**Hand-over: drive wheel for a robot-parts brand**

I visited a brand that sells robot kits online to schools and hobbyists. They want a ready-to-bolt encoder gear motor with its wheel and mounting, one per side of a small two-wheeled robot. Volume is 30,000 a year.

**Ratings they will print**
- 12 V, 6 W at the wheel, 0.98 N m peak, 65 mm wheel.
- 40 motor turns per wheel turn, because their software is written for it.

**Use**
- Each wheel carries 2 kg, runs at 0.7 m/s on the level, and climbs 25° ramps for as long as the battery lasts.
- Dry indoor floors, rooms up to 40 °C.
- Travel must be readable, with direction, in steps of 0.12 mm or finer.

**Room**
- At most 85 mm along the axle, 95 mm fore and aft, and 300 g.

**It must fit**
- Their aluminium chassis plate, whose face lies 24 mm from the wheel axis. M3 holes: one pair 56.5 mm apart, 26 mm inboard of the wheel's mid-plane; one pair 28.5 mm apart, 34 mm inboard. Both are centred 18.5 mm behind the axle. One stock number serves left and right.
- Hubs that buyers already own: 6 mm D shaft, 5.5 mm over a 12 mm long flat.
- Model-car wheels with a 12 mm hexagon.
- Their controller: one H-bridge per wheel, limited to 3 A, and 3.3 to 5 V logic. The cable has a six-way plug of 2.5 mm pitch, 3 A per contact.

**Returns**
- Wheels that work loose are their main complaint. Parcels also get dropped, so a boxed kit should survive 1 m onto any face.

**Money and making**
- It sells for about €20, so it must leave us at €9 or less.
- We make small motors and gearboxes. Dies and moulds are fine at this volume, but machining is our bottleneck: no housing part may be clamped more than once.

## Design

**What the wheel has to push**

Two kilograms put 20 N on the tyre. On a 25° ramp, with 3% rolling drag, the wheel pushes about 9 N, or 0.29 N m at 32.5 mm. The 0.98 N m peak means 30 N at the tread. A tyre loaded with 20 N slips before that, so the peak belongs to a jammed wheel. I size the structure for both together: √(20² + 30²) = 36 N.

One turn covers 204 mm, so 0.7 m/s is 206 rpm at the wheel and about 8,200 rpm at the motor.

**Where the motor can lie**

Level with the axle and behind the wheel, a 33 mm motor needs its axis at least 49 mm from the axle. The length is then 32.5 + 49 + 16.5 = 98 mm, over the 95 allowed. In line with the wheel, a planetary gearbox adds a ring gear, carriers and at least six planets, which the €9 aim doesn't allow. A worm at 50% efficiency gives only 0.67 N m from the motor below.

So a flat gearbox, 64.4 x 38 x 12 mm, has the motor on one face and the wheel on the other, with the axes 30.5 mm apart. The whole is 83 mm long and 76 mm along the axle.

**40:1 in a 12 mm box**

Two stages would need wheels of about 73 teeth. At module 0.5 that makes the box some 41 mm high and leaves about 2 mm above the mounting foot, too little for an M3 nut. Three stages, 12:36, 12:40 and 11:44, give exactly 40:1 in three layers.

At peak the last mesh carries 0.98 N m / 11 mm = 89 N. Over 3 mm of face, with a form factor of 0.3, that is 89 / (3 × 0.5 × 0.3) ≈ 200 MPa at the tooth root. Hardened 42CrMo4 yields above 900 MPa, so the pinion takes it; flank pressure and the output gear's teeth are still to be worked out. Each wheel and the next pinion are metal injection moulded as one piece, because the pinion runs straight into the wheel's face and leaves a hob no run-out. The output gear is sintered, with hardened teeth and a soft bore for the shaft's knurl. The motor pinion sees only 11 N and is hobbed brass.

**A motor for one bridge and 3 A**

One H-bridge drives a brushed motor; a brushless one needs a three-phase bridge. Ferrite arcs serve the price better than neodymium. They stand in a drawn steel can round a three-pole rotor of 15 laminations.

The winding is set for 11.1 mN m/A and 3.05 Ω. Three amperes give 33.3 mN m. Times 40, with 80% gear efficiency, that is 1.07 N m, which leaves 8% for the motor's own drag at 0.98. Free speed is 12 V / 0.0111 = 1,081 rad/s, or 10,300 rpm before drag and about 9,900 after it: 247 rpm or 0.84 m/s at the wheel.

I rate the wheel at 0.43 N m. That takes 1.33 A and should hold about 135 rpm when hot, which is 6.1 W. Heat leaves through can, zinc case and steel bracket into the aluminium plate. I estimate a winding near 145 °C at this rating in a 40 °C room. Coil insulators of glass-filled PA6 would be the first parts to suffer there, so they are moulded in glass-filled PPS, which costs more. The ramp needs only about 0.93 A, which halves the heat.

**Counting travel before the gears**

A disc on the output shaft would need 204 / 0.12 / 4 = 425 periods. On the motor shaft, a bonded magnet with 26 poles gives 13 periods, and two Hall latches 90° apart read it in quadrature. That makes 13 × 4 × 40 = 2,080 steps a turn, or 0.098 mm. The cost is that the encoder can't see gear play.

Left bare, the magnet would spin at up to 9,900 rpm within reach of pupils' hair and fingers, and board and magnet would be open to dust and knocks. A guard moulded in glass-filled PA6 encloses both and is open only for the socket. It is glued round the can and rests on the board's rim, which the motor's cap backs, so a knock on its end passes into the can. It adds 1.4 mm along the axle.

**A shaft for dropped parcels**

The D shaft fixes the diameter at 6 mm. It runs in two oil-filled bronze bushes, 13.1 mm apart at their middles, and the wheel's mid-plane is 16.6 mm beyond the front one. The 36 N load puts 36 × 29.7 / 13.1 = 82 N on the front bush, and the gear adds at most 56 N. That is 5 MPa at standstill, and on the ramp under 0.2 MPa m/s of the 1.8 or so that oil-filled bronze allows, so ball bearings would be money spent for nothing.

The weakest section is the 5 mm clip groove: 38 MPa in bending and 40 in torsion at peak, 79 combined. The bending reverses every turn; tripled for the groove's corners it is 114. Stainless 303 has about 240, in yield and in fatigue.

A parcel landing on the wheel pushes the shaft endways. One lip in the cover takes this both ways: outward through the collar and front bush, inward through the shim and E-clip. The gears take none of it.

**A wheel that stays on**

A brass coupling, turned from 12 mm hexagon bar, sits on the shaft with two M3 set screws, one on the flat. The rim slides on its hexagon, and an M4 screw holds it. All screws have nylon locking patches. The rim is moulded ABS with ten spokes; the natural rubber tyre is glued in its bead grooves over a foam insert.

**One bracket for both sides**

The bracket is 1.5 mm steel, stamped and bent in a progressive die, which pays at 30,000 where laser cutting wouldn't. Its gearbox holes are symmetrical, and it has a clearance hole for the output boss at each end. Turning the gearmotor half a turn in the bracket makes the other hand. The foot leaves 3.5 mm under the gearbox, enough for an M3 nut of 2.4.

**Castings clamped once**

Case and cover are zinc die castings. Every bush seat, pin hole, thrust face and thread of the case is cut from the inside, and the cover's seats likewise. A stepped joint holds the grease. Moulded nylon would be lighter but would block the motor's heat.

**Wires, assembly and service**

The encoder board is soldered straight onto the two motor terminals and carries the six-way socket, so no loose wire is needed. Motor current uses the two outer contacts.

The motor is built first, closed by staking the can into its cap, then fitted with pinion, board, magnet and guard. It is screwed to the case from inside. Gears, output shaft and grease follow, then cover, shim and clip, bracket, coupling and wheel. The wheel comes off with one screw. The gearbox opens once wheel, coupling, bracket and clip are off. The motor isn't repairable.

**Check against the brief**

The model that follows still lacks two changes asked for below, the larger motor and the thermal cut-out; both hold up its release.

- 12 V, 40:1, 65 mm wheel: met.
- 0.98 N m peak: not shown cold. The 8% left at 3 A must cover the motor's drag and rests on a guessed gear efficiency, to be measured before the larger motor is sized. Missed hot: a winding at 145 °C passes only about 2.8 A, which gives at most 0.9 N m. The motor needs a longer stack and magnets and thicker wire, sized for 0.98 N m hot at 3 A; that costs weight and some of the 8.6 mm left along the axle.
- 6 W: 6.1 W estimated hot; to be tested.
- 2 kg and 25° ramp: torque met, 0.43 against 0.29 N m; lasting temperature to be tested.
- 0.7 m/s on the level: met by the motor as drawn, about 0.83. The larger one must make up for what its magnets lose when hot, so it turns slower when cold. 0.83 / 0.7 = 1.19 allows it at most 19% more torque per ampere; to be checked.
- 0.12 mm steps: met at the encoder, 0.098; gear play on reversing is open, see below.
- Length and width: met as drawn, 83 and 76 mm. The longer motor must fit in the 8.6 mm left along the axle; to be checked.
- 300 g: met as drawn, on an estimate of 264 g. Larger motor and cut-out have the other 36 g between them; to be weighed.
- Plate holes, D shaft, hexagon and logic voltage: met. The plug agrees in ways, pitch and current; the brand must confirm that it is an XH, and its pin order. The Hall outputs need pull-ups in the controller; if it has none, the board must carry them.
- One stock number: to be tested. The same parts suit both sides, but for one of them somebody must take the wheel off and turn the gearmotor in its bracket. That side isn't ready to bolt; will the brand accept it? There the socket opens toward the plate, 9.2 mm away. Plug and cable bend are to be tested there.
- Loose wheels and the 1 m drop: to be tested, once the set screws' grip at 0.98 N m, the creep of the ABS under the M4 screw and the drop's load on shaft and lip are worked out.
- One clamping per housing part: met.
- €9: not costed; that must be done before release, larger motor and cut-out included. Spur gears, plain bushes, ferrite magnets and stamped parts serve it.

Weak spots still open:
- The winding runs hot at full rating in a warm room. There is no thermal cut-out, and a plastic chassis would make it worse. A jammed wheel turns 12 × 2.8 = 34 W into heat, so the motor rail needs a thermal cut-out, to be chosen by jamming tests, cold and hot, and by a lasting 25° climb in a 40 °C room, which mustn't trip it; its resistance takes some peak torque, which the larger motor must make good.
- Tooth backlash alone allows about 0.4° at the wheel, or 0.24 mm at the tread, more than one encoder step. I must ask the brand whether its software can allow for this; if not, the gears need less backlash.
- Flank pressure in the last gear pair and the output gear's teeth must be worked out at 0.98 N m before release; if they fall short, the pair needs a wider face or stronger steel.

design.py (build123d, millimetres) builds the pieces and their assembly, and ends with product, the parts list, where each made piece names the folder of its shop programs. Its other words: bodies: what moves as one, the first standing still; joins: how the copies of a body hold; joints: a tree, each at 0 in the pose drawn; flexible: thin and springy; couples: gears, screws, belts and cables; rolls: how it runs on the floor; cables: drawn only; order: each copy with the way it comes from, and how far; show: about six seconds of the product at work; stands: false if it is held, hung or bolted down; mounted: what a wall, door or bench holds; set: formed after fitting; along: threaded on before the wire is fixed; part_of: the larger machine; in_place: wound, tied or threaded where it sits; carries: the load of its use; yearly: how many are made in a year; spec: the ratings, loads, sizes and flows of such a product; drives: what moves each axis; tools: tool points with their payload. Part 1 of 2:

FILE: design.py
"""Drive wheel module: 12 V brushed motor with Hall encoder, flat 40:1 spur gearbox, angle bracket and 65 mm wheel."""

from copy import deepcopy
from functools import cache
from math import acos, asin, atan2, cos, degrees, dist, pi, radians, sin, sqrt, tan

from build123d import *


# ---- Layout. Heights in the gearbox run from its motor face toward the wheel, depths in the motor the other way.
TYRE_D = 65
AXLE_Z = TYRE_D / 2
MOTOR_X = -30.5
CASE_X = -18.5
WHEEL_Y = 30.5
LEAD_IN, SMALL_LEAD_IN = 0.3, 0.2

# ---- Gear train, 12:36, 12:40 and 11:44 = 40:1, in three layers and packed with lithium grease
MODULE, PRESSURE_ANGLE, BACKLASH, ROOT_ROUND = 0.5, 20, 0.06, 0.1
PINION_TEETH, WHEEL_TEETH = (12, 12, 11), (36, 40, 44)
SHIFT = (0.35, 0.35, 0.4)  # out on each pinion and in on its wheel
WHEEL_W, WHEEL_Z = (1.5, 2, 3), (2.2, 4.4, 7.1)  # 0.7 between the layers, more than all floats and tilts together
CLUSTER_H, CLUSTER_BORE = 5.8, 2.13  # as hardened, with play on the pin for what the quench moves
PINION_Z, PINION_W = 2.1, 2.5
PIN_D, PIN_SEAT_D, PIN_L, PIN_Z, FIRST_PIN_ANGLE = 2.02, 2, 10, (0, 1.5), -30
SPACER_D, SPACER_T, FLOAT = 4, 0.3, 0.1

# ---- Case and cover
CASE_L, CASE_W, CASE_H, CASE_R = 64.4, 38, 12, 11
SEAM_Z, SEAM_GAP = 7, 0.15
EDGE_R = 0.5
OUTER_DRAFT, INNER_DRAFT, BOSS_DRAFT = 1.5, 2.5, 4
FLOOR, WALL, ROOT_R = 1.5, 1.7, 0.4
STEP_Z, STEP_IN, STEP_PLAY = 9, 0.9, 0.15
MOUNT_X, MOUNT_Y, MOUNT_THREAD, MOUNT_CLEAR = 50, 26.5, 3, 3.4  # four M3 mounting holes
MOUNT_LEAD_IN = 0.1
MOUNT_POST_D, MOUNT_SCREW_L, POST_BLEND_R = 5.6, 12, 1.2
CLOSE_X, CLOSE_Y, CLOSE_POST_D, CLOSE_SCREW_L = 31, 29.5, 5, 8
CLOSE_TAP_DEPTH, CLOSE_DRILL_DEPTH, HEAD_SUNK = 5.9, 6.7, 0.15
SMALL_THREAD, SMALL_TAP_DRILL, SMALL_CLEAR, SMALL_SINK_D = 2.5, 2.05, 2.7, 5.6  # M2.5, with ISO 10642 heads in the cover
BOSS_D, REAR_BOSS_H, SHAFT_CLEAR = 12, 2.5, 6.2
LIP_T = 0.8  # the shoulder that a bush is pressed against
NECK_SEAT_D, NECK_LEAD_IN = 7.5, 0.4
MOTOR_SCREW_R, MOTOR_SCREW_ANGLE, MOTOR_SCREW_L = 9.5, 50, 4
MOTOR_PAD_D, MOTOR_PAD_Z = 5.4, 2
PIN_BOSS_D, PIN_GUIDE_D, PIN_HOLE_FLOOR = 4.6, 2.05, 1

# ---- Output shaft: 6 mm D shaft, 5.5 over the flat
SHAFT_BORE, SHAFT_D = 6, 5.96
SHAFT_END, SHAFT_CHAMFER = 33, 0.4
FLAT_ACROSS, FLAT_L, FLAT_ANGLE = 5.5, 12, 270
SEAT_D = 6.02  # the mean size of the straight knurl, which cuts into the gear's soft bore
COLLAR_D, COLLAR_T = 8, 1.2  # the gear stops on one face, and the other runs on the front bush
BUSH_SEAT_D, BUSH_D, BUSH_L = 9, 9.03, 5  # r7 in an H7 seat, as ISO 2795
BUSH_CLOSE_IN = 0.01  # bores are drawn as fitted; a loose bush is this much wider, and is pressed in on a sizing mandrel
BUSH_CHAMFER, BUSH_LAND = 0.2, 0.1
SHIM_D, SHIM_T = 12, 0.3  # DIN 988; its thickness is picked to leave 0.1 to 0.3 of end float
CLIP_GROOVE_D, CLIP_D, CLIP_T, CLIP_GAP, CLIP_GROOVE_W = 5, 11, 0.7, 4.1, 0.75  # DIN 6799

# ---- Motor
CAN_D, CAN_L = 33, 19.8
CAN_T, CAN_CORNER_R = 1.2, 1.2
NECK_BORE, NECK_H, NECK_ROOT_R = 5, 1.8, 0.3
PLUNGE_D, PLUNGE_H = 3.3, 0.8  # open collars, plunged from the metal of their holes and tapped for the motor screws
PIP_D, PIP_H, PIP_R, PIP_PLAY = 2, 0.7, 12.8, 0.1  # half-sheared stops at both ends of each magnet
KEY_ANGLE, KEY_W, KEY_L = 12, 1.4, 0.8
STAKE_ANGLE, STAKE_W, STAKE_L, STAKE_IN = 40, 2.4, 0.9, 0.6
CAP_END, NOTCH_W, NOTCH_R = 23.3, 3.6, 14.6
CAP_START, CAP_BORE, CAP_FLOOR_Z, CAP_WALL, CAP_DRAFT = 17.3, 28.4, 21, 1.3, 1
CAP_BOSS_D, HOLDER_Z, HOLDER_X, HOLDER_W = 8, 20.5, 10, 4.6
SPREADER_W, SPREADER_X, SPREADER_Y = 1.2, 4.5, (3.9, 5.3)  # slots in which two 1 mm pins draw the brushes 0.6 clear of the commutator at assembly
MOTOR_SEAT_D, MOTOR_BUSH_D, MOTOR_BUSH_BORE, MOTOR_BUSH_L = 5.2, 5.22, 2.05, 3.5
CAP_GRIP, CAP_LIP_BORE = 0.05, 3  # the nylon takes more interference than the steel neck
MAGNET_BORE, MAGNET_L, MAGNET_ARC, GLUE_GAP = 23.5, 14, 130, 0.03
ROTOR_BORE, ROTOR_SHAFT_D, ROTOR_SHAFT_END = 2, 2.02, 29.8
KNURL_D, STACK_BORE = 2.1, 2.05  # the stack slides over the journals and grips only on the knurl
POLES, ROTOR_D, SHOE_BORE, SHOE_ARC, TOOTH_W, CORE_D = 3, 22.8, 19.2, 104, 4.4, 7
LAMINATIONS, LAMINATION_T, STACK_Z = 15, 0.5, 4.9
LOCK_D, LOCK_H, LOCK_R, LOCK_GRIP = 1.5, 0.2, 6, 0.02  # half-sheared pegs that interlock the stack in its die
PEG_D, PEG_L, PEG_R, PEG_PLAY = 1, 1, 10.8, 0.1  # the insulators' pegs, in a notch of each pole shoe
INSULATOR_T, INSULATOR_TOOTH_W, INSULATOR_HUB_D, INSULATOR_BORE, INSULATOR_H = 0.8, 5, 4.2, 2.1, 2.8
TIMING_W, TIMING_H, TIMING_PLAY = 1.2, 0.8, 0.1  # the slot that takes the commutator's lug
FENCE_R, FENCE_T, FENCE_W, FENCE_H = 9.2, 1, 3.2, 1.5
COIL_FROM, COIL_TO, COIL_BUILD, WIRE_D = 2.9, 8.6, 1.7, 0.2
COMMUTATOR_D, COMMUTATOR_L, BAR_T, BAR_ARC = 6, 5.4, 0.5, 113
COMMUTATOR_FLANGE_D, COMMUTATOR_FLANGE_T, TANG_R, TANG_W, TANG_T = 8, 1, 5.8, 1.2, 0.4
VARISTOR_D, VARISTOR_BORE, VARISTOR_T = 9.4, 6.2, 0.7
WASHER_D, WASHER_BORE, WASHER_T = 5, 2.2, 0.3  # the front bush is pressed on until 0.1 to 0.3 of end float is left
TERMINAL_X, TERMINAL_W, TERMINAL_T, TERMINAL_END = 12, 2, 0.8, 28.2
TERMINAL_HEAD_W, TERMINAL_GRIP = 3.6, 0.03
LEAF_Z, LEAF_W, LEAF_T, LEAF_BEND_R, LEAF_TIP, LEAF_TAIL_END, LEAF_FREE = 17.7, 2.5, 0.2, 1.5, 1.8, 23, 7
CARBON_W, CARBON_H = 2.2, 2.4

# ---- Encoder
BOARD_D, BOARD_T = 32, 1.6
BOARD_BORE, TERMINAL_HOLE_D = 8.3, 2.4
DISC_D, DISC_T, DISC_Z, DISC_HOLE_D = 14, 4.5, 26, 1.3
DISC_BORE = 1.99  # held within 0.01; pressed on up to a step that the shaft's end stops on
SOCKET_W, SOCKET_L, SOCKET_H, SOCKET_Y, SOCKET_PITCH, SOCKET_PINS = 17.4, 7, 6.1, 7.8, 2.5, 6  # JST XH, side entry
SOCKET_WALL, SOCKET_BACK, SOCKET_NOTCH = 0.75, 2, 1.3
SOCKET_PIN_W, SOCKET_HOLE_D, SOCKET_PIN_H, LEAD_OUT = 0.64, 1, 3.6, 0.7
HALL_R, HALL_ANGLES = 8.35, (-78, -168)
HALL_W, HALL_T, HALL_H, HALL_LIFT = 4, 1.5, 3, 1.3  # TO-92S
HALL_PITCH, HALL_LEAD_W, HALL_HOLE_D = 1.27, 0.4, 0.7
SOLDER_D, SOLDER_H = 4.2, 1.6
GUARD_START, GUARD_WALL, GUARD_SEAT_D, GUARD_PLAY = 17, 1.2, 30.6, 0.2  # it encloses board and magnet, and is glued round the can

# ---- Bracket
BRACKET_W, BRACKET_T, BRACKET_R, BRACKET_BEND_R = 64, 1.5, 11, 1.5
BRACKET_TOP, FOOT_DROP, FOOT_L = 19, 24, 20.6
FOOT_HOLES = ((28.5, 17), (56.5, 9))  # span of each pair, and its distance from the wheel-side face
BOSS_HOLE_D = 14  # one for the left and one for the right side of a chassis

# ---- Wheel: 52 x 26 touring rim with a 12 mm hexagon drive
HEX_AF = 12  # the 12 mm hexagon of model car wheels
COUPLING_Z, COUPLING_L, COUPLING_END_D = 19, 20, 11.5
SET_THREAD, SET_SCREW_Z, SET_SCREW_ANGLES, SET_SCREW_L = 3, 4, (FLAT_ANGLE, FLAT_ANGLE - 120), (4, 3)
WHEEL_THREAD, WHEEL_SCREW_L, WHEEL_WASHER_D, WHEEL_WASHER_T = 4, 8, 9, 0.8
RIM_D, RIM_W, RIM_BORE = 52, 26, 45.6
BARREL_D, FLANGE_T, BEAD_W, RIB_D, RIB_T, RIB_SLOPE, RIM_DRAFT = 48.5, 1.2, 2.6, 51, 1, 0.1, 0.6
HUB_D, HUB_Z = 16.6, -5.5
HUB_WEB, HUB_HOLE_D, HEX_PLAY, LIP_FLARE = 2, 4.3, 0.1, 1.3
SPOKES, SPOKE_W, SPOKE_DEPTH, SPOKE_DRAFT, SPOKE_PHASE, SPOKE_BLEND_R = 10, 2.4, (8, 4), 2.5, 20, 0.6
TYRE_W, TREAD_HALF, TREAD_R, TREAD_DEPTH, SHOULDER_R = 27, 9, 4.2, 1.1, 3
CARCASS_T = 1.5
PITCHES, TREAD_PHASE, SIPE_W = 24, -4, 0.8
# Half of one pitch, as (round the tyre, across it); the other half is the same turned by 180 degrees.
CENTRE_BLOCK = ((-3.8, 1.6), (-3.8, -5.7), (1.2, -6.4), (3.5, -4.1), (3.2, -3.4), (-0.6, -2.8), (-0.6, 1.2))
CENTRE_SIPE = ((-2.2, -0.4), (-2.2, -4.3), (1, -4.8))
SHOULDER_BLOCK = ((-6.1, -14), (1.5, -14), (1.5, -8.2), (0.5, -7.2), (-4.8, -6.5), (-6.1, -7.9))
SHOULDER_SIPE = ((-4.5, -11.6), (-4.5, -8.2), (-0.1, -8.8), (-0.1, -11.6))
SHOULDER_NOTCH = ((-2.3, -10.4), (-2.3, -15))
INSERT_D, INSERT_W, INSERT_R = 59.8, 16, 1.5

# ---- Sizes that follow
BASE = (Align.CENTER, Align.CENTER, Align.MIN)
TOP = (Align.CENTER, Align.CENTER, Align.MAX)
CENTRES = [MODULE * (p + w) / 2 for p, w in zip(PINION_TEETH, WHEEL_TEETH)]
STAGES = [w / p for p, w in zip(PINION_TEETH, WHEEL_TEETH)]
REAR_BUSH_Z = LIP_T - REAR_BOSS_H
COVER_FLOOR = CASE_H - FLOOR
COLLAR_Z = WHEEL_Z[2] + WHEEL_W[2]
FRONT_BUSH_Z = COLLAR_Z + COLLAR_T + FLOAT
BOSS_TOP = FRONT_BUSH_Z + BUSH_L + LIP_T
CLIP_Z = BOSS_TOP + FLOAT + SHIM_T
SPACER_Z = (WHEEL_Z[0] + CLUSTER_H, WHEEL_Z[1] - FLOAT - SPACER_T)
CASE_PIN_BOSS_Z = (WHEEL_Z[0] - FLOAT, SPACER_Z[1])
COVER_PIN_BOSS_Z = (SPACER_Z[0] + SPACER_T + FLOAT, WHEEL_Z[1] + CLUSTER_H + FLOAT)
CAN_BORE = CAN_D - 2 * CAN_T
MAGNET_ANGLES = (90, 270)
PIP_ANGLE = MAGNET_ARC / 2 + degrees(asin((PIP_D / 2 + PIP_PLAY) / PIP_R))
ROTOR_SHAFT_START = -PINION_Z - PINION_W
STACK_L = LAMINATIONS * LAMINATION_T
COMMUTATOR_Z = STACK_Z + STACK_L + INSULATOR_H
LEAF_Y = COMMUTATOR_D / 2 + CARBON_H
LEAF_X = TERMINAL_X - TERMINAL_T / 2 - LEAF_T
BOARD_TOP = CAP_END + BOARD_T
SOCKET_PIN_Y = SOCKET_Y + SOCKET_NOTCH / 2
COUPLING_BORE_L = SHAFT_END - COUPLING_Z
HEX_FLOOR = COUPLING_Z + COUPLING_L - WHEEL_Y
SPOKE_FACE = HEX_FLOOR + HUB_WEB
SET_SCREW_SEATS = (FLAT_ACROSS - SHAFT_D / 2, SHAFT_D / 2)


def polar(r, angle, centre=(0, 0)):
    return centre[0] + r * cos(radians(angle)), centre[1] + r * sin(radians(angle))


def bearing(a, b):
    return degrees(atan2(b[1] - a[1], b[0] - a[0]))


def corners(span_x, span_y):
    """Four places about the middle of the case."""
    return [(CASE_X + i * span_x / 2, j * span_y / 2) for i, j in ((1, 1), (-1, 1), (-1, -1), (1, -1))]


def shaft_places():
    """Motor, first pin, second pin and output shaft, each at its centre distance from the last."""
    motor, output = (MOTOR_X, 0), (0, 0)
    first = polar(CENTRES[0], FIRST_PIN_ANGLE, motor)
    span = dist(first, output)
    swing = degrees(acos((span**2 + CENTRES[2] ** 2 - CENTRES[1] ** 2) / (2 * span * CENTRES[2])))
    return [motor, first, polar(CENTRES[2], bearing(output, first) - swing), output]


def shaft_turns():
    """The angle of each shaft at which its pinion's teeth stand in the gaps of the next wheel."""
    turns = [0]
    for k in (2, 1, 0):
        line = bearing(SHAFTS[k + 1], SHAFTS[k])
        turns.insert(0, (line + 180 - (180 - (line - turns[0]) * WHEEL_TEETH[k]) / PINION_TEETH[k]) % (360 / PINION_TEETH[k]))
    return turns


SHAFTS = shaft_places()
TURNS = shaft_turns()
PINS = SHAFTS[1:3]
MOUNT_HOLES = corners(MOUNT_X, MOUNT_Y)
CLOSE_HOLES = corners(CLOSE_X, CLOSE_Y)
MOTOR_HOLES = [polar(MOTOR_SCREW_R, a + MOTOR_SCREW_ANGLE, SHAFTS[0]) for a in (0, 180)]
CAN_HOLES = [polar(MOTOR_SCREW_R, a - MOTOR_SCREW_ANGLE - KEY_ANGLE) for a in (0, 180)]
CAN_PIPS = [polar(PIP_R, a + side * PIP_ANGLE - KEY_ANGLE) for a in MAGNET_ANGLES for side in (-1, 1)]
SOCKET_PIN_X = [(k - (SOCKET_PINS - 1) / 2) * SOCKET_PITCH for k in range(SOCKET_PINS)]
# Leads 1 to 3 of each latch (supply, ground, output), from left to right as the magnet sees its narrow face
HALL_PINS = [[polar(k * HALL_PITCH, a + 90, polar(HALL_R, a)) for k in (1, 0, -1)] for a in HALL_ANGLES]


# ---- Sketches and features that several pieces share


def level(z):
    return Plane.XY.offset(z)


def edges_at(part, z):
    return [e for e in part.edges() if abs(e.bounding_box().min.Z - z) < 1e-4 and e.bounding_box().size.Z < 1e-4]


def gear_outline(teeth, shift):
    """Involute spur teeth with rounded roots; the first tooth lies on +X."""
    pitch, angle = MODULE * teeth / 2, radians(PRESSURE_ANGLE)
    base, tip, root = pitch * cos(angle), pitch + MODULE * (1 + shift), pitch - MODULE * (1.25 - shift)
    thickness = MODULE * (pi / 2 + 2 * shift * tan(angle)) - BACKLASH / 2
    foot = root + ROOT_ROUND
    start = max(base, foot)

    def half(r):
        roll = acos(min(base / r, 1))
        return degrees(thickness / (2 * pitch) + tan(angle) - angle - tan(roll) + roll)

    radii = [start + (tip - start) * (k / 4) ** 1.5 for k in range(5)]
    step = 360 / teeth
    with BuildSketch() as gear:
        with BuildLine():
            for a in (k * step for k in range(teeth)):
                for side in (-1, 1):
                    Spline([polar(r, a + side * half(r)) for r in radii])
                    if start > foot:
                        Line(polar(foot, a + side * half(start)), polar(start, a + side * half(start)))
                ThreePointArc(polar(tip, a - half(tip)), polar(tip, a), polar(tip, a + half(tip)))
                ThreePointArc(polar(foot, a + half(start)), polar(root, a + step / 2), polar(foot, a + step - half(start)))
        make_face()
    return gear.sketch


@cache
def pinion_outline(stage):
    return gear_outline(PINION_TEETH[stage], SHIFT[stage])


@cache
def wheel_outline(stage):
    return gear_outline(WHEEL_TEETH[stage], -SHIFT[stage])


def sector(bore, outside, arc):
    """A piece of a ring, centred on +X."""
    with BuildSketch() as ring:
        Circle(outside / 2)
        Circle(bore / 2, mode=Mode.SUBTRACT)
        Polygon((0, 0), polar(2 * outside, -arc / 2), polar(2 * outside, 0), polar(2 * outside, arc / 2), align=None, mode=Mode.INTERSECT)
    return ring.sketch


def turned(points):
    """A solid of revolution about Z from (radius, height) corners."""
    with BuildPart() as solid:
        with BuildSketch(Plane.XZ):
            with BuildLine():
                Polyline(*points, close=True)
            make_face()
        revolve(axis=Axis.Z)
    return solid.part


def ring(outside, bore, height):
    with BuildPart() as part:
        with BuildSketch():
            Circle(outside / 2)
            Circle(bore / 2, mode=Mode.SUBTRACT)
        extrude(amount=height)
    return part.part


def hole(d, top, bottom, top_lead=0, bottom_lead=0):
    """The room of a hole along Z, with a 45 degree lead-in at either mouth."""
    upper = [(d / 2, top - top_lead), (d / 2 + top_lead, top)] if top_lead else [(d / 2, top)]
    lower = [(d / 2 + bottom_lead, bottom), (d / 2, bottom + bottom_lead)] if bottom_lead else [(d / 2, bottom)]
    return turned([(0, bottom), *lower, *upper, (0, top)])


def drafted(sketch, start, end, angle):
    """The sketch drawn from height start to end; it narrows on the way by the angle."""
    with BuildPart() as prism:
        extrude(sketch, abs(end - start), dir=(0, 0, 1))
        draft(prism.faces().filter_by(Plane.XY, reverse=True), Plane.XY, angle)
    return (prism.part if end > start else prism.part.mirror(Plane.XY)).translate((0, 0, start))


def post(d, crown, foot):
    """A drafted boss, d across at its crown."""
    return turned([(0, foot), (d / 2 + abs(crown - foot) * tan(radians(BOSS_DRAFT)), foot), (d / 2, crown), (0, crown)])


# ---- Gearbox


def case_outline(inset=0):
    with BuildSketch() as outline:
        with Locations((CASE_X, 0)):
            RectangleRounded(CASE_L - 2 * inset, CASE_W - 2 * inset, CASE_R - inset)
    return outline.sketch


@cache
def gear_room():
    """The inside of both halves at their joint; the screw posts are tied to the wall."""
    with BuildSketch() as room:
        add(case_outline(WALL))
        for x, y in MOUNT_HOLES:
            arc_centre = min(corners(CASE_L - 2 * CASE_R, CASE_W - 2 * CASE_R), key=lambda c: dist(c, (x, y)))
            with Locations(Location((x, y), bearing(arc_centre, (x, y)))):
                with Locations((MOUNT_POST_D / 2, 0)):
                    SlotCenterToCenter(MOUNT_POST_D, MOUNT_POST_D, mode=Mode.SUBTRACT)
        for x, y in CLOSE_HOLES:
            with Locations((x, y + CLOSE_POST_D / 2 * y / abs(y))):
                SlotCenterToCenter(CLOSE_POST_D, CLOSE_POST_D, rotation=90, mode=Mode.SUBTRACT)
        wall = case_outline(WALL)
        smooth = wall.vertices()
        fillet([v for v in room.vertices() if wall.wire().distance_to(v) < 1e-4 and min(v.distance_to(s) for s in smooth) > 1e-4], POST_BLEND_R)
    return room.sketch


def boss_root(part, z):
    """The circle in which a boss meets the face at that height."""
    return next(e for e in edges_at(part, z) if e.is_closed)


@cache
def case_blank():
    """The motor-side half before its holes."""
    with BuildPart() as case:
        add(drafted(case_outline(), SEAM_Z, 0, OUTER_DRAFT))
        fillet(edges_at(case, 0), EDGE_R)
        add(drafted(case_outline(STEP_IN), SEAM_Z, STEP_Z, OUTER_DRAFT))
        chamfer(edges_at(case, STEP_Z), SMALL_LEAD_IN)
        add(drafted(gear_room(), STEP_Z, FLOOR, INNER_DRAFT), mode=Mode.SUBTRACT)
        add(post(BOSS_D, REAR_BUSH_Z + BUSH_L, FLOOR))
        with Locations(*MOTOR_HOLES):
            add(post(MOTOR_PAD_D, MOTOR_PAD_Z, FLOOR))
        for place, crown in zip(PINS, CASE_PIN_BOSS_Z):
            with Locations(place):
                add(post(PIN_BOSS_D, crown, FLOOR))
        fillet(edges_at(case, FLOOR), ROOT_R)
        add(post(BOSS_D, -REAR_BOSS_H, 0))
        fillet(edges_at(case, -REAR_BOSS_H) + [boss_root(case, 0)], LEAD_IN)
    return case.part


def make_case():
    with BuildPart() as case:
        add(case_blank())
        add(hole(BUSH_SEAT_D, REAR_BUSH_Z + BUSH_L, REAR_BUSH_Z, LEAD_IN), mode=Mode.SUBTRACT)
        add(hole(SHAFT_CLEAR, REAR_BUSH_Z, -REAR_BOSS_H), mode=Mode.SUBTRACT)
        with Locations(SHAFTS[0]):
            add(hole(NECK_SEAT_D, FLOOR, 0, bottom_lead=NECK_LEAD_IN), mode=Mode.SUBTRACT)
        with Locations(*MOTOR_HOLES):
            add(hole(SMALL_CLEAR, MOTOR_PAD_Z, 0), mode=Mode.SUBTRACT)
        for place, crown, floor in zip(PINS, CASE_PIN_BOSS_Z, (0, PIN_HOLE_FLOOR)):
            with Locations(place):
                add(hole(PIN_SEAT_D, crown, floor, SMALL_LEAD_IN), mode=Mode.SUBTRACT)
        with Locations(*MOUNT_HOLES):
            add(hole(MOUNT_THREAD, STEP_Z, 0, bottom_lead=MOUNT_LEAD_IN), mode=Mode.SUBTRACT)
        with Locations(*CLOSE_HOLES):
            add(hole(SMALL_THREAD, STEP_Z, STEP_Z - CLOSE_TAP_DEPTH), mode=Mode.SUBTRACT)
            add(hole(SMALL_TAP_DRILL, STEP_Z, STEP_Z - CLOSE_DRILL_DEPTH), mode=Mode.SUBTRACT)
    return case.part


@cache
def cover_blank():
    """The wheel-side half before its holes."""
    rim_z = SEAM_Z + SEAM_GAP
    with BuildPart() as cover:
        add(drafted(case_outline(), rim_z, CASE_H, OUTER_DRAFT))
        fillet(edges_at(cover, CASE_H), EDGE_R)
        add(drafted(case_outline(STEP_IN - STEP_PLAY), rim_z, STEP_Z, OUTER_DRAFT), mode=Mode.SUBTRACT)
        add(drafted(gear_room(), STEP_Z, COVER_FLOOR, INNER_DRAFT), mode=Mode.SUBTRACT)
        with Locations(PINS[0]):
            add(post(PIN_BOSS_D, COVER_PIN_BOSS_Z[0], COVER_FLOOR))
        fillet(edges_at(cover, COVER_FLOOR), ROOT_R)
        with Locations(PINS[1]):
            add(post(PIN_BOSS_D, COVER_PIN_BOSS_Z[1], COVER_FLOOR))
        add(post(BOSS_D, BOSS_TOP, CASE_H))
        chamfer(edges_at(cover, BOSS_TOP), LEAD_IN)
        fillet(boss_root(cover, CASE_H), LEAD_IN)
    return cover.part


def make_cover():
    with BuildPart() as cover:
        add(cover_blank())
        # The lip takes the wheel's thrust both ways: outward through the bush, inward from the shim.
        add(hole(BUSH_SEAT_D, BOSS_TOP - LIP_T, COVER_FLOOR, bottom_lead=LEAD_IN), mode=Mode.SUBTRACT)
        add(hole(SHAFT_CLEAR, BOSS_TOP, BOSS_TOP - LIP_T), mode=Mode.SUBTRACT)
        for place, crown in zip(PINS, COVER_PIN_BOSS_Z):
            with Locations(place):
                add(hole(PIN_GUIDE_D, CASE_H, crown, bottom_lead=SMALL_LEAD_IN), mode=Mode.SUBTRACT)
        with Locations(*MOUNT_HOLES):
            add(hole(MOUNT_CLEAR, CASE_H, STEP_Z), mode=Mode.SUBTRACT)
        with Locations(*CLOSE_HOLES):
            add(hole(SMALL_CLEAR, CASE_H, STEP_Z, (SMALL_SINK_D - SMALL_CLEAR) / 2 + HEAD_SUNK), mode=Mode.SUBTRACT)
    return cover.part


def bush(outside, bore, length, land=BUSH_LAND):
    """A pressed bush: each chamfer ends in a land, so that the punch has no feather edge."""
    r0, r1, c = bore / 2, outside / 2, BUSH_CHAMFER
    end = [(r0, c), (r0 + land, c), (r0 + land + c, 0), (r1 - land - c, 0), (r1 - land, c), (r1, c)]
    return turned([*end, *[(r, length - z) for r, z in reversed(end)]])


def make_output_bush():
    return bush(BUSH_D, SHAFT_BORE, BUSH_L)


def cluster(stage):
    """The wheel of one stage with the pinion of the next."""
    with BuildPart() as gear:
        extrude(wheel_outline(stage), WHEEL_W[stage], dir=(0, 0, 1))
        extrude(level(WHEEL_W[stage]) * pinion_outline(stage + 1), CLUSTER_H - WHEEL_W[stage], dir=(0, 0, 1))
        add(hole(CLUSTER_BORE, CLUSTER_H, 0, SMALL_LEAD_IN, SMALL_LEAD_IN), mode=Mode.SUBTRACT)
    return gear.part


def make_first_cluster():
    return cluster(0)


def make_second_cluster():
    return cluster(1)


def make_output_gear():
    with BuildPart() as gear:
        extrude(wheel_outline(2), WHEEL_W[2], dir=(0, 0, 1))
        add(hole(SHAFT_BORE, WHEEL_W[2], 0, SMALL_LEAD_IN, SMALL_LEAD_IN), mode=Mode.SUBTRACT)
    return gear.part


def make_pinion():
    with BuildPart() as gear:
        extrude(pinion_outline(0), PINION_W, dir=(0, 0, 1))
        add(hole(ROTOR_BORE, PINION_W, 0, SMALL_LEAD_IN, SMALL_LEAD_IN), mode=Mode.SUBTRACT)
    return gear.part


def make_output_shaft():
    r = SHAFT_D / 2
    with BuildPart() as shaft:
        add(turned([(0, -REAR_BOSS_H), (r, -REAR_BOSS_H), (r, WHEEL_Z[2]), (SEAT_D / 2, WHEEL_Z[2] + LEAD_IN), (SEAT_D / 2, COLLAR_Z), (COLLAR_D / 2, COLLAR_Z),
                    (COLLAR_D / 2, COLLAR_Z + COLLAR_T), (r, COLLAR_Z + COLLAR_T), (r, SHAFT_END), (0, SHAFT_END)]))
        chamfer(edges_at(shaft, SHAFT_END), SHAFT_CHAMFER)
        chamfer(edges_at(shaft, -REAR_BOSS_H), SMALL_LEAD_IN)
        with Locations((0, 0, CLIP_Z)):
            add(ring(COLLAR_D, CLIP_GROOVE_D, CLIP_GROOVE_W), mode=Mode.SUBTRACT)
        with Locations((FLAT_ACROSS - r, 0, SHAFT_END)):
            Box(r, SHAFT_D, FLAT_L, align=(Align.MIN, Align.CENTER, Align.MAX), mode=Mode.SUBTRACT)
    return shaft.part


def make_gear_spacer():
    return ring(SPACER_D, CLUSTER_BORE, SPACER_T)


def make_gear_pin():
    with BuildPart() as pin:
        Cylinder(PIN_D / 2, PIN_L, align=BASE)
        chamfer(pin.edges().filter_by(GeomType.CIRCLE), SMALL_LEAD_IN)
    return pin.part


def make_shim():
    return ring(SHIM_D, SHAFT_BORE + 0.1, SHIM_T)


def make_e_clip():
    with BuildPart() as clip:
        with BuildSketch():
            Circle(CLIP_D / 2)
            Circle(CLIP_GROOVE_D / 2, mode=Mode.SUBTRACT)
            Rectangle(CLIP_D, CLIP_GAP, align=(Align.MIN, Align.CENTER), mode=Mode.SUBTRACT)
            with PolarLocations(0, 2, 110, 280):
                add(sector(CLIP_GROOVE_D - 1, CLIP_GROOVE_D + 1.6, 50), mode=Mode.SUBTRACT)
        extrude(amount=CLIP_T)
    return clip.part


# ---- Motor


def can_shell(length=CAN_L, neck=NECK_H):
    """The drawn cup with its bearing neck."""
    bore, neck_r = CAN_BORE / 2, NECK_BORE / 2
    with BuildPart() as shell:
        with BuildSketch(Plane.XZ) as wall:
            with BuildLine():
                Polyline((neck_r, -neck), (neck_r + CAN_T, -neck), (neck_r + CAN_T, 0), (CAN_D / 2, 0), (CAN_D / 2, length), (bore, length), (bore, CAN_T), (neck_r, CAN_T), close=True)
            make_face()
            for corner, radius in (((neck_r + CAN_T, 0), NECK_ROOT_R), ((neck_r, CAN_T), NECK_ROOT_R + CAN_T), ((bore, CAN_T), CAN_CORNER_R), ((CAN_D / 2, 0), CAN_CORNER_R + CAN_T)):
                fillet(wall.vertices().sort_by_distance((*corner, 0))[0], radius)
        revolve(axis=Axis.Z)
    return shell.part


def can_blank():
    """The can before it is staked; its key notch lies on +X."""
    with BuildPart() as can:
        add(can_shell())
        add(hole(MOTOR_SEAT_D, CAN_T, -NECK_H), mode=Mode.SUBTRACT)
        with Locations(*CAN_HOLES):
            Cylinder(PLUNGE_D / 2, CAN_T + PLUNGE_H, align=BASE)
            add(hole(SMALL_THREAD, CAN_T + PLUNGE_H, 0), mode=Mode.SUBTRACT)
        with Locations(*CAN_PIPS):
            Cylinder(PIP_D / 2, CAN_T + PIP_H, align=BASE)
            Cylinder(PIP_D / 2, PIP_H, align=BASE, mode=Mode.SUBTRACT)
        with Locations((CAN_D / 2, 0, CAN_L)):
            Box(4 * CAN_T, KEY_W, KEY_L, align=TOP, mode=Mode.SUBTRACT)
    return can.part


def make_can():
    arc = degrees(2 * STAKE_W / CAN_D)
    with BuildPart() as can:
        add(can_blank())
        with BuildSketch(level(CAN_L)):
            with PolarLocations(0, 2, STAKE_ANGLE - KEY_ANGLE):
                add(sector(CAN_D - 2 * STAKE_IN, CAN_D + 1, arc))
        extrude(amount=-STAKE_L, mode=Mode.SUBTRACT)
        with BuildSketch(level(CAN_L)):
            with PolarLocations(0, 2, STAKE_ANGLE - KEY_ANGLE):
                add(sector(CAN_BORE - 2 * STAKE_IN, CAN_BORE + STAKE_IN, arc))
        extrude(amount=-STAKE_L)
    return can.part


def make_end_cap():
    lean = tan(radians(CAP_DRAFT))
    bore, back = CAP_BORE / 2, CAP_FLOOR_Z + CAP_WALL
    boss_end, ledge = CAP_FLOOR_Z + MOTOR_BUSH_L + LIP_T, CAN_L - STAKE_L
    with BuildPart() as cap:
        add(turned([(0, CAP_FLOOR_Z), (bore - (CAP_FLOOR_Z - CAP_START) * lean, CAP_FLOOR_Z), (bore, CAP_START), (CAN_BORE / 2 - LEAD_IN, CAP_START),
                    (CAN_BORE / 2, CAP_START + LEAD_IN), (CAN_BORE / 2, CAN_L), (CAN_D / 2, CAN_L), (CAN_D / 2 - (CAP_END - CAN_L) * lean, CAP_END),
                    (bore + 0.6, CAP_END), (bore + 0.4, back), (CAP_BOSS_D / 2, back), (CAP_BOSS_D / 2 - (boss_end - back) * lean, boss_end), (0, boss_end)]))
        fillet(edges_at(cap, CAP_FLOOR_Z) + edges_at(cap, back), ROOT_R)
        # Holders for the terminals; the board lies on their backs.
        with BuildSketch(level(HOLDER_Z)):
            with PolarLocations(HOLDER_X, 2):
                Rectangle(CAN_BORE / 2 - HOLDER_X - 0.3, HOLDER_W, align=(Align.MIN, Align.CENTER))
        extrude(amount=CAP_END - HOLDER_Z)
        with BuildSketch(level(HOLDER_Z)):
            with PolarLocations(LEAF_X, 2):
                Rectangle(LEAF_T + TERMINAL_T - TERMINAL_GRIP, TERMINAL_W - TERMINAL_GRIP, align=(Align.MIN, Align.CENTER))
        extrude(amount=CAP_END - HOLDER_Z, mode=Mode.SUBTRACT)
        # Notches that the can's rim is staked into, each backed by a rib.
        with BuildSketch(mode=Mode.PRIVATE) as rib:
            Rectangle(1.4, NOTCH_W + 1.8, align=(Align.MAX, Align.CENTER))
        with BuildSketch(mode=Mode.PRIVATE) as notch:
            Rectangle(CAN_D / 2 - NOTCH_R + 1, NOTCH_W, align=(Align.MIN, Align.CENTER))
        with PolarLocations(NOTCH_R + 0.2, 2, STAKE_ANGLE):
            add([drafted(rib.sketch, CAP_FLOOR_Z, end, CAP_DRAFT) for end in (CAP_START, CAP_END)])
        with PolarLocations(NOTCH_R - 0.1, 2, STAKE_ANGLE):
            add(drafted(notch.sketch, CAP_END, ledge, CAP_DRAFT), mode=Mode.SUBTRACT)
        # The key that times the brushes to the magnets.
        with BuildSketch(level(CAN_L)):
            with PolarLocations(CAN_BORE / 2 - 0.2, 1, KEY_ANGLE):
                Rectangle(CAN_T + 0.1, KEY_W - 0.1, align=(Align.MIN, Align.CENTER))
        extrude(amount=0.1 - KEY_L)
        # The bush goes in from inside and stops on a lip, so that it can't creep out of the warm nylon.
        add(hole(MOTOR_BUSH_D - CAP_GRIP, boss_end - LIP_T, CAP_FLOOR_Z, bottom_lead=LEAD_IN), mode=Mode.SUBTRACT)
        add(hole(CAP_LIP_BORE, boss_end, CAP_FLOOR_Z), mode=Mode.SUBTRACT)
        with BuildSketch(level(CAP_FLOOR_Z)):
            with Locations(*[(side * SPREADER_X, side * sum(SPREADER_Y) / 2) for side in (-1, 1)]):
                SlotCenterToCenter(SPREADER_Y[1] - SPREADER_Y[0], SPREADER_W, rotation=90)
        extrude(amount=CAP_WALL, mode=Mode.SUBTRACT)
    return cap.part


def make_motor_bush():
    return bush(MOTOR_BUSH_D, MOTOR_BUSH_BORE, MOTOR_BUSH_L)


def make_stator_magnet():
    """It stands on the can's floor; the bevels of its back clear the can's corner, either way up."""
    bore, back, bevel = MAGNET_BORE / 2, CAN_BORE / 2 - GLUE_GAP, CAN_CORNER_R
    with BuildPart() as magnet:
        with BuildSketch(Plane.XZ.rotated((0, 0, -MAGNET_ARC / 2))) as section:
            Polygon((bore, 0), (back, 0), (back, MAGNET_L), (bore, MAGNET_L), align=None)
            chamfer(section.vertices().group_by(Axis.X)[-1], bevel)
        revolve(axis=Axis.Z, revolution_arc=MAGNET_ARC)
        chamfer(magnet.edges().filter_by(Axis.Z).group_by(SortBy.LENGTH)[-1], 0.5)
    return magnet.part


def make_rotor_shaft():
    r, knurl, stack_end = ROTOR_SHAFT_D / 2, KNURL_D / 2, STACK_Z + STACK_L
    with BuildPart() as shaft:
        add(turned([(0, ROTOR_SHAFT_START), (r, ROTOR_SHAFT_START), (r, STACK_Z), (knurl, STACK_Z + SMALL_LEAD_IN), (knurl, stack_end - SMALL_LEAD_IN),
                    (r, stack_end), (r, ROTOR_SHAFT_END), (0, ROTOR_SHAFT_END)]))
        chamfer(edges_at(shaft, ROTOR_SHAFT_START) + edges_at(shaft, ROTOR_SHAFT_END), SMALL_LEAD_IN)
    return shaft.part


def rotor_outline(tooth_w):
    with BuildSketch() as star:
        Circle(CORE_D / 2)
        with PolarLocations(0, POLES):
            Rectangle((SHOE_BORE + ROTOR_D) / 4, tooth_w, align=(Align.MIN, Align.CENTER))
            add(sector(SHOE_BORE, ROTOR_D, SHOE_ARC))
        fillet([v for v in star.vertices() if abs(v.Y) > 1e-6], 0.4)
    return star.sketch


def lamination_outline():
    with BuildSketch() as outline:
        add(rotor_outline(TOOTH_W))
        with PolarLocations(PEG_R + PEG_D / 2, POLES):
            SlotCenterToCenter(PEG_D, PEG_D + PEG_PLAY, mode=Mode.SUBTRACT)
    return outline.sketch


def make_lamination():
    with BuildPart() as lamination:
        extrude(lamination_outline(), LAMINATION_T, dir=(0, 0, 1))
        add(hole(STACK_BORE, LAMINATION_T, 0), mode=Mode.SUBTRACT)
        with PolarLocations(LOCK_R, POLES):
            Cylinder((LOCK_D + LOCK_GRIP) / 2, LAMINATION_T + LOCK_H, align=BASE)
            Cylinder(LOCK_D / 2, LOCK_H, align=BASE, mode=Mode.SUBTRACT)
    return lamination.part


def make_insulator():
    with BuildPart() as insulator:
        extrude(rotor_outline(INSULATOR_TOOTH_W), INSULATOR_T, dir=(0, 0, 1))
        with BuildSketch(level(INSULATOR_T)):
            Circle(INSULATOR_HUB_D / 2)
        extrude(amount=INSULATOR_H - INSULATOR_T, taper=CAP_DRAFT)
        with BuildSketch(level(INSULATOR_T)):
            with PolarLocations(FENCE_R, POLES):
                RectangleRounded(FENCE_T, FENCE_W, 0.3)
        extrude(amount=FENCE_H, taper=CAP_DRAFT)
        add(hole(INSULATOR_BORE, INSULATOR_H, 0, SMALL_LEAD_IN, SMALL_LEAD_IN), mode=Mode.SUBTRACT)
        with BuildSketch(level(INSULATOR_H)):
            Rectangle(INSULATOR_HUB_D, TIMING_W, align=(Align.MAX, Align.CENTER))
        extrude(amount=-TIMING_H, taper=CAP_DRAFT, mode=Mode.SUBTRACT)
        # Pegs that clock it on the stack, and room for the last lamination's interlocks.
        with PolarLocations(PEG_R, POLES):
            Cylinder(PEG_D / 2, PEG_L, align=TOP)
        chamfer(edges_at(insulator, -PEG_L), SMALL_LEAD_IN)
        with PolarLocations(LOCK_R, POLES):
            Cylinder(LOCK_D / 2 + SMALL_LEAD_IN, LOCK_H + PEG_PLAY / 2, align=BASE, mode=Mode.SUBTRACT)
    return insulator.part


def make_coil():
    window = STACK_L + 2 * INSULATOR_T
    with BuildPart() as coil:
        with BuildSketch(Plane.YZ.offset(COIL_FROM)):
            RectangleRounded(INSULATOR_TOOTH_W + 2 * COIL_BUILD, window + 2 * COIL_BUILD, COIL_BUILD + 0.5)
        extrude(amount=COIL_TO - COIL_FROM)
        fillet(coil.faces().filter_by(Plane.YZ).edges(), 0.9)
        Box(2 * ROTOR_D, INSULATOR_TOOTH_W, window, mode=Mode.SUBTRACT)
    return coil.part


def make_commutator_core():
    with BuildPart() as core:
        Cylinder(COMMUTATOR_FLANGE_D / 2, COMMUTATOR_FLANGE_T, align=BASE)
        Cylinder(COMMUTATOR_D / 2 - BAR_T, COMMUTATOR_L, align=BASE)
        with Locations((-ROTOR_BORE / 2 - LEAD_IN, 0)):
            Box(TIMING_W, TIMING_W - TIMING_PLAY, TIMING_H - TIMING_PLAY, align=(Align.MAX, Align.CENTER, Align.MAX))
        add(hole(ROTOR_BORE, COMMUTATOR_L, 0, SMALL_LEAD_IN, SMALL_LEAD_IN), mode=Mode.SUBTRACT)
    return core.part


def make_commutator_bar():
    with BuildPart() as bar:
        extrude(sector(COMMUTATOR_D - 2 * BAR_T, COMMUTATOR_D, BAR_ARC), COMMUTATOR_L - COMMUTATOR_FLANGE_T, dir=(0, 0, 1))
        chamfer(bar.edges().group_by(Axis.Z)[-1].sort_by(SortBy.LENGTH)[-1], LEAD_IN)
        with Locations((COMMUTATOR_D / 2 - BAR_T, 0)):
            Box(TANG_R - COMMUTATOR_D / 2 + BAR_T, TANG_W, TANG_T, align=(Align.MIN, Align.CENTER, Align.MIN))
    return bar.part


def make_varistor():
    return ring(VARISTOR_D, VARISTOR_BORE, VARISTOR_T)


def make_rotor_washer():
    return ring(WASHER_D, WASHER_BORE, WASHER_T)


def make_terminal():
    """Flat, with the shoulder that stops in the cap at y = 0 and the solder tab along +Y."""
    with BuildPart() as terminal:
        with BuildSketch() as outline:
            Rectangle(TERMINAL_HEAD_W, HOLDER_Z - LEAF_Z, align=(Align.CENTER, Align.MAX))
            Rectangle(TERMINAL_W, TERMINAL_END - HOLDER_Z, align=(Align.CENTER, Align.MIN))
            rows = outline.vertices().group_by(Axis.Y)
            fillet(rows[0] + rows[-1], 0.6)
        extrude(amount=TERMINAL_T)
    return terminal.part


def make_brush_leaf():
    """The spring arm, with a tail that goes into the cap beside the terminal."""
    with BuildPart() as leaf:
        with BuildSketch() as strip:
            with BuildLine():
                Polyline((LEAF_X, -TERMINAL_W / 2), (LEAF_X + LEAF_T, -TERMINAL_W / 2), (LEAF_X + LEAF_T, LEAF_Y + LEAF_T),
                         (-LEAF_TIP, LEAF_Y + LEAF_T), (-LEAF_TIP, LEAF_Y), (LEAF_X, LEAF_Y), close=True)
            make_face()
            fillet(strip.vertices().sort_by_distance((LEAF_X + LEAF_T, LEAF_Y + LEAF_T, 0))[0], LEAF_BEND_R + LEAF_T)
            fillet(strip.vertices().sort_by_distance((LEAF_X, LEAF_Y, 0))[0], LEAF_BEND_R)
        extrude(amount=LEAF_W)
        with Locations((LEAF_X, 0)):
            Box(LEAF_T, TERMINAL_W, LEAF_TAIL_END - LEAF_Z, align=(Align.MIN, Align.CENTER, Align.MIN))
    return leaf.part


def make_carbon():
    with BuildPart() as carbon:
        Box(CARBON_W, LEAF_Y, CARBON_W, align=(Align.CENTER, Align.MIN, Align.CENTER))
        Cylinder(COMMUTATOR_D / 2, CARBON_W, mode=Mode.SUBTRACT)
    return carbon.part


# ---- Encoder


def make_encoder_board():
    with BuildPart() as board:
        with BuildSketch():
            Circle(BOARD_D / 2)
            Circle(BOARD_BORE / 2, mode=Mode.SUBTRACT)
            with PolarLocations(TERMINAL_X, 2):
                Circle(TERMINAL_HOLE_D / 2, mode=Mode.SUBTRACT)
            with Locations(*[(x, SOCKET_PIN_Y) for x in SOCKET_PIN_X]):
                Circle(SOCKET_HOLE_D / 2, mode=Mode.SUBTRACT)
            with Locations(*HALL_PINS[0], *HALL_PINS[1]):
                Circle(HALL_HOLE_D / 2, mode=Mode.SUBTRACT)
        extrude(amount=BOARD_T)
    return board.part


def make_socket():
    """Six-way side-entry header; it lies on z = 0 and its mouth faces +Y."""
    lying = (Align.CENTER, Align.MIN, Align.MIN)
    pins = [(x, 0) for x in SOCKET_PIN_X]
    with BuildPart() as socket:
        Box(SOCKET_W, SOCKET_L, SOCKET_H, align=lying)
        with Locations((0, SOCKET_BACK, SOCKET_WALL)):
            Box(SOCKET_W - 2 * SOCKET_WALL, SOCKET_L, SOCKET_H - 2 * SOCKET_WALL, align=lying, mode=Mode.SUBTRACT)
        # Slots for the plug's two keys, and notches for the pins' knees.
        with Locations(*[(x, SOCKET_L / 2, 0) for x in (SOCKET_PIN_X[0], SOCKET_PIN_X[-1])]):
            Box(SOCKET_NOTCH, SOCKET_L, 2 * SOCKET_WALL, align=lying, mode=Mode.SUBTRACT)
        with BuildSketch():
            with Locations(*pins):
                SlotOverall(2 * SOCKET_NOTCH - 0.4, SOCKET_NOTCH, rotation=90)
        extrude(amount=SOCKET_H, mode=Mode.SUBTRACT)
        with Locations(*pins):
            with Locations((0, (SOCKET_NOTCH - SOCKET_PIN_W) / 2, -BOARD_T - LEAD_OUT)):
                Box(SOCKET_PIN_W, SOCKET_PIN_W, BOARD_T + LEAD_OUT + SOCKET_PIN_H, align=lying)
            with Locations((0, (SOCKET_NOTCH - SOCKET_PIN_W) / 2, SOCKET_PIN_H - SOCKET_PIN_W)):
                Box(SOCKET_PIN_W, SOCKET_L - SOCKET_NOTCH, SOCKET_PIN_W, align=lying)
    return socket.part


def make_hall_sensor():
    """It stands on z = 0 with its narrow face toward -X."""
    with BuildPart() as sensor:
        with Locations((0, 0, HALL_LIFT)):
            Box(HALL_T, HALL_W, HALL_H, align=BASE)
        chamfer(sensor.edges().filter_by(Axis.Z).group_by(Axis.X)[0], 0.6)
        with Locations((0, 0, HALL_LIFT)):
            with GridLocations(0, HALL_PITCH, 1, 3):
                Box(HALL_LEAD_W, HALL_LEAD_W, HALL_LIFT + BOARD_T + LEAD_OUT, align=TOP)
    return sensor.part


def make_solder_joint():
    with BuildPart() as joint:
        with BuildSketch(Plane.XZ):
            with BuildLine():
                Polyline((TERMINAL_HOLE_D / 2, SOLDER_H), (0, SOLDER_H), (0, -BOARD_T), (TERMINAL_HOLE_D / 2, -BOARD_T), (TERMINAL_HOLE_D / 2, 0), (SOLDER_D / 2, 0))
                RadiusArc((TERMINAL_HOLE_D / 2, SOLDER_H), (SOLDER_D / 2, 0), SOLDER_D / 2)
            make_face()
        revolve(axis=Axis.Z)
        Box(TERMINAL_T, TERMINAL_W, 4 * SOLDER_H, mode=Mode.SUBTRACT)
    return joint.part


def make_encoder_magnet():
    with BuildPart() as disc:
        Cylinder(DISC_D / 2, DISC_T, align=BASE)
        fillet(disc.edges().filter_by(GeomType.CIRCLE), 0.2)
        add(hole(DISC_BORE, ROTOR_SHAFT_END - DISC_Z, 0, bottom_lead=LEAD_IN), mode=Mode.SUBTRACT)
        add(hole(DISC_HOLE_D, DISC_T, 0, SMALL_LEAD_IN), mode=Mode.SUBTRACT)
    return disc.part


def make_encoder_guard():
    """It stops on the board's rim, which the end cap backs; the gap for the socket runs out to its mouth, so that it can slide on."""
    lean = tan(radians(CAP_DRAFT))
    bore, seat = CAN_D / 2 + GLUE_GAP, GUARD_SEAT_D / 2
    shoulder, floor = BOARD_TOP + GUARD_WALL, BOARD_TOP + SOCKET_H + GUARD_PLAY
    end = floor + GUARD_WALL
    lying = (Align.CENTER, Align.MIN, Align.MIN)
    with BuildPart() as guard:
        add(turned([(bore + LEAD_IN, GUARD_START), (bore + GUARD_WALL, GUARD_START), (bore + GUARD_WALL - (shoulder - GUARD_START) * lean, shoulder),
                    (seat + GUARD_WALL, shoulder), (seat + GUARD_WALL - (end - shoulder) * lean, end), (0, end), (0, floor),
                    (seat - (floor - BOARD_TOP) * lean, floor), (seat, BOARD_TOP), (bore - (BOARD_TOP - CAN_L) * lean, BOARD_TOP),
                    (bore, CAN_L), (bore, GUARD_START + LEAD_IN)]))
        with Locations((0, SOCKET_Y, GUARD_START)):
            Box(SOCKET_W + 2 * GUARD_PLAY, CAN_D, floor - GUARD_START, align=lying, mode=Mode.SUBTRACT)
        # Nothing stands out past the socket's face, where the plug and its wires need the room.
        with Locations((0, SOCKET_Y + SOCKET_L, GUARD_START)):
            Box(CAN_D, CAN_D, CAN_D, align=lying, mode=Mode.SUBTRACT)
    return guard.part


# ---- Bracket


def make_bracket():
    """The upright lies on z = 0 to its thickness, centred on the case; the foot, at +Y, points to -Z."""
    toe = BRACKET_T - FOOT_L
    with BuildPart() as bracket:
        with BuildSketch(Plane.YZ) as angle:
            with BuildLine():
                Polyline((-BRACKET_TOP, 0), (FOOT_DROP - BRACKET_T, 0), (FOOT_DROP - BRACKET_T, toe), (FOOT_DROP, toe), (FOOT_DROP, BRACKET_T), (-BRACKET_TOP, BRACKET_T), close=True)
            make_face()
            fillet(angle.vertices().sort_by_distance((FOOT_DROP, BRACKET_T, 0))[0], BRACKET_BEND_R + BRACKET_T)
            fillet(angle.vertices().sort_by_distance((FOOT_DROP - BRACKET_T, 0, 0))[0], BRACKET_BEND_R)
        extrude(amount=BRACKET_W / 2, both=True)
        fillet(bracket.edges().filter_by(Axis.Z).group_by(Axis.Y)[0] + bracket.edges().filter_by(Axis.Y).group_by(Axis.Z)[0], BRACKET_R)
        with BuildSketch():
            with GridLocations(MOUNT_X, MOUNT_Y, 2, 2):
                Circle(MOUNT_CLEAR / 2)
            with GridLocations(-2 * CASE_X, 0, 2, 1):
                Circle(BOSS_HOLE_D / 2)
        extrude(amount=BRACKET_T, mode=Mode.SUBTRACT)
        with BuildSketch(Plane.XZ.offset(-FOOT_DROP)):
            with Locations(*[(side * span / 2, BRACKET_T - back) for span, back in FOOT_HOLES for side in (-1, 1)]):
                Circle(MOUNT_CLEAR / 2)
        extrude(amount=BRACKET_T, mode=Mode.SUBTRACT)
    return bracket.part


# ---- Wheel


def make_coupling():
    over_corners, end = HEX_AF / sqrt(3), COUPLING_END_D / 2
    with BuildPart() as coupling:
        with BuildSketch():
            RegularPolygon(over_corners, 6)
        extrude(amount=COUPLING_L)
        add(turned([(0, 0), (end, 0), (end + 1.5, 1.5), (end + 1.5, COUPLING_L - 1.5), (end, COUPLING_L), (0, COUPLING_L)]), mode=Mode.INTERSECT)
        add(hole(SHAFT_BORE, COUPLING_BORE_L, 0, bottom_lead=LEAD_IN), mode=Mode.SUBTRACT)
        add(hole(WHEEL_THREAD, COUPLING_L, COUPLING_BORE_L), mode=Mode.SUBTRACT)
        with BuildSketch(*[Plane((0, 0, SET_SCREW_Z), z_dir=(*polar(1, a), 0)) for a in SET_SCREW_ANGLES]):
            Circle(SET_THREAD / 2)
        extrude(amount=HEX_AF, mode=Mode.SUBTRACT)
    return coupling.part


def spoke():
    inner, outer = HUB_D / 2 - 1, RIM_BORE / 2 + 0.5
    with BuildPart() as part:
        with BuildSketch(Plane.XZ):
            Polygon((inner, SPOKE_FACE - SPOKE_DEPTH[0]), (outer, SPOKE_FACE - SPOKE_DEPTH[1]), (outer, SPOKE_FACE), (inner, SPOKE_FACE), align=None)
        extrude(amount=SPOKE_W / 2, both=True)
        draft(part.faces().filter_by(Plane.XZ), level(SPOKE_FACE), -SPOKE_DRAFT)
    return part.part

def make_rim():
    """Centred on z = 0, with the spokes at +Z."""
    half, seat, bore = RIM_W / 2, BARREL_D / 2, RIM_BORE / 2
    rib = half - FLANGE_T - BEAD_W
    lean = tan(radians(RIM_DRAFT))
    side = [(seat, rib - RIB_T - RIB_SLOPE), (RIB_D / 2, rib - RIB_T), (RIB_D / 2, rib - RIB_SLOPE), (seat, rib),
            (seat, half - FLANGE_T - RIB_SLOPE), (RIM_D / 2, half - FLANGE_T), (RIM_D / 2, half - LEAD_IN), (RIM_D / 2 - LEAD_IN, half)]
    waist = bore - (half + SPOKE_FACE) * lean
    with BuildPart() as rim:
        add(turned([*side, (waist + LIP_FLARE, half), (waist, SPOKE_FACE), (bore, LEAD_IN - half), (bore + LEAD_IN, -half), *[(r, -z) for r, z in reversed(side)]]))
        with PolarLocations(0, SPOKES, SPOKE_PHASE):
            add(spoke())
        add(turned([(0, HUB_Z), (HUB_D / 2, HUB_Z), (HUB_D / 2 + (SPOKE_FACE - HUB_Z) * lean, SPOKE_FACE), (0, SPOKE_FACE)]))
        roots = rim.edges().filter_by(GeomType.LINE, reverse=True).filter_by(lambda e: e.bounding_box().size.Z > SPOKE_DEPTH[0] - 2)
        fillet(roots, SPOKE_BLEND_R)
        with BuildSketch(mode=Mode.PRIVATE) as hexagon:
            RegularPolygon((HEX_AF + HEX_PLAY) / 2 + (HEX_FLOOR - HUB_Z) * lean, 6, major_radius=False)
        add(drafted(hexagon.sketch, HUB_Z, HEX_FLOOR, RIM_DRAFT), mode=Mode.SUBTRACT)
        add(turned([(0, HUB_Z), (HEX_AF / 2 + 0.8, HUB_Z), (0, HUB_Z + HEX_AF / 2 + 0.8)]), mode=Mode.SUBTRACT)
        add(hole(HUB_HOLE_D, SPOKE_FACE, HEX_FLOOR), mode=Mode.SUBTRACT)
    return rim.part


def sipe(path):
    with BuildSketch() as cut:
        with BuildLine():
            Polyline(*path) if len(path) > 2 else Line(*path)
            offset(amount=SIPE_W / 2, kind=Kind.ARC)
        make_face()
    return cut.sketch


def tyre_section(inside):
    """The carcass in the plane through its axis: its outer skin down to the beads, or the room within it."""
    crown = TYRE_D / 2 - TREAD_DEPTH - inside * CARCASS_T
    seat, flange = BARREL_D / 2 + GLUE_GAP, RIM_D / 2 + 0.1
    bead_out = RIM_W / 2 - FLANGE_T - RIB_SLOPE
    bead_in = RIM_W / 2 - FLANGE_T - BEAD_W
    with BuildSketch(Plane.XZ) as section:
        with BuildLine():
            if inside:
                wall = (crown - 2.2, TYRE_W / 2 - CARCASS_T - 0.4)
                shoulder = (crown, wall[1] - 2.2)
                Polyline((0, 0), (0, bead_in), (RIB_D / 2, bead_in), wall)
            else:
                shoulder, wall = (crown, TYRE_W / 2 - SHOULDER_R), (crown - SHOULDER_R, TYRE_W / 2)
                Polyline((seat, 0), (seat, bead_out), (flange, bead_out + RIB_SLOPE), (flange, RIM_W / 2))
                TangentArc(wall, (flange, RIM_W / 2), tangent=(-1, 0))
            TangentArc(wall, shoulder, tangent=(1, 0))
            Line(shoulder, (crown, 0))
            mirror(about=Plane.XZ)
        make_face()
    return section.sketch


def tread_blocks():
    """The four blocks of one pitch, standing on +X."""
    depth = TREAD_DEPTH + CARCASS_T / 2
    centre = (TYRE_D / 2 - TREAD_R, TREAD_HALF)
    with BuildPart() as band:
        with BuildSketch(Plane.XZ):
            with BuildLine():
                shoulder = CenterArc(centre, TREAD_R, 0, 80)
                Polyline(shoulder @ 1, (TYRE_D / 2 - depth, TYRE_W / 2 - SHOULDER_R), (TYRE_D / 2 - depth, 0))
                Line(shoulder @ 0, (TYRE_D / 2, 0))
                mirror(about=Plane.XZ)
            make_face()
        revolve(axis=Axis.Z)
    with BuildSketch() as pattern:
        for block in (CENTRE_BLOCK, SHOULDER_BLOCK):
            Polygon(*block, align=None)
        for path in (CENTRE_SIPE, SHOULDER_SIPE, SHOULDER_NOTCH):
            add(sipe(path), mode=Mode.SUBTRACT)
        add(pattern.sketch.rotate(Axis.Z, 180))
    with BuildPart() as blocks:
        for face in pattern.faces():
            middle = face.bounding_box().center().X
            flat = Plane((TYRE_D / 2 + 1, middle, 0), x_dir=(0, -1, 0), z_dir=(-1, 0, 0))
            add(Solid.extrude(flat * face, (-6, 0, 0)).rotate(Axis.Z, -degrees(2 * middle / TYRE_D)))
        add(band.part.rotate(Axis.Z, 180), mode=Mode.INTERSECT)
    return blocks.part


def make_tyre():
    blocks = tread_blocks().solids()
    with BuildPart() as tyre:
        revolve(tyre_section(False), axis=Axis.Z)
        revolve(tyre_section(True), axis=Axis.Z, mode=Mode.SUBTRACT)
        add([deepcopy(block).rotate(Axis.Z, TREAD_PHASE + k * 360 / PITCHES) for k in range(PITCHES) for block in blocks])
    return tyre.part


def make_foam_insert():
    with BuildPart() as insert:
        with BuildSketch(Plane.XZ):
            with Locations(((INSERT_D + BARREL_D) / 4, 0)):
                RectangleRounded((INSERT_D - BARREL_D) / 2, INSERT_W, INSERT_R)
        revolve(axis=Axis.Z)
    return insert.part


# ---- Screws: the origin is where the nominal length starts, and the shank points to -Z.


def screw(d, length, head, key, key_depth):
    """head: its outline as (radius, height), from the shank outward and up."""
    top = head[-1][1]
    with BuildPart() as part:
        add(turned([(0, -length), (0.39 * d, -length), (d / 2, 0.11 * d - length), *head, (0, top)]))
        with BuildSketch(level(top)):
            RegularPolygon(key / 2, 6, major_radius=False)
        extrude(amount=-key_depth, mode=Mode.SUBTRACT)
    return part.part


def button_screw(d, length, key):
    with BuildPart() as part:
        add(screw(d, length, [(d / 2, 0), (0.95 * d, 0), (0.95 * d, 0.55 * d)], key, d / 3))
        with BuildSketch(Plane.XZ):
            with BuildLine():
                dome = ThreePointArc((0.95 * d, 0.08 * d), (0.7 * d, 0.37 * d), (0.38 * d, 0.55 * d))
                Polyline(dome @ 1, (d, 0.55 * d), (d, 0.08 * d), dome @ 0)
            make_face()
        revolve(axis=Axis.Z, mode=Mode.SUBTRACT)
    return part.part
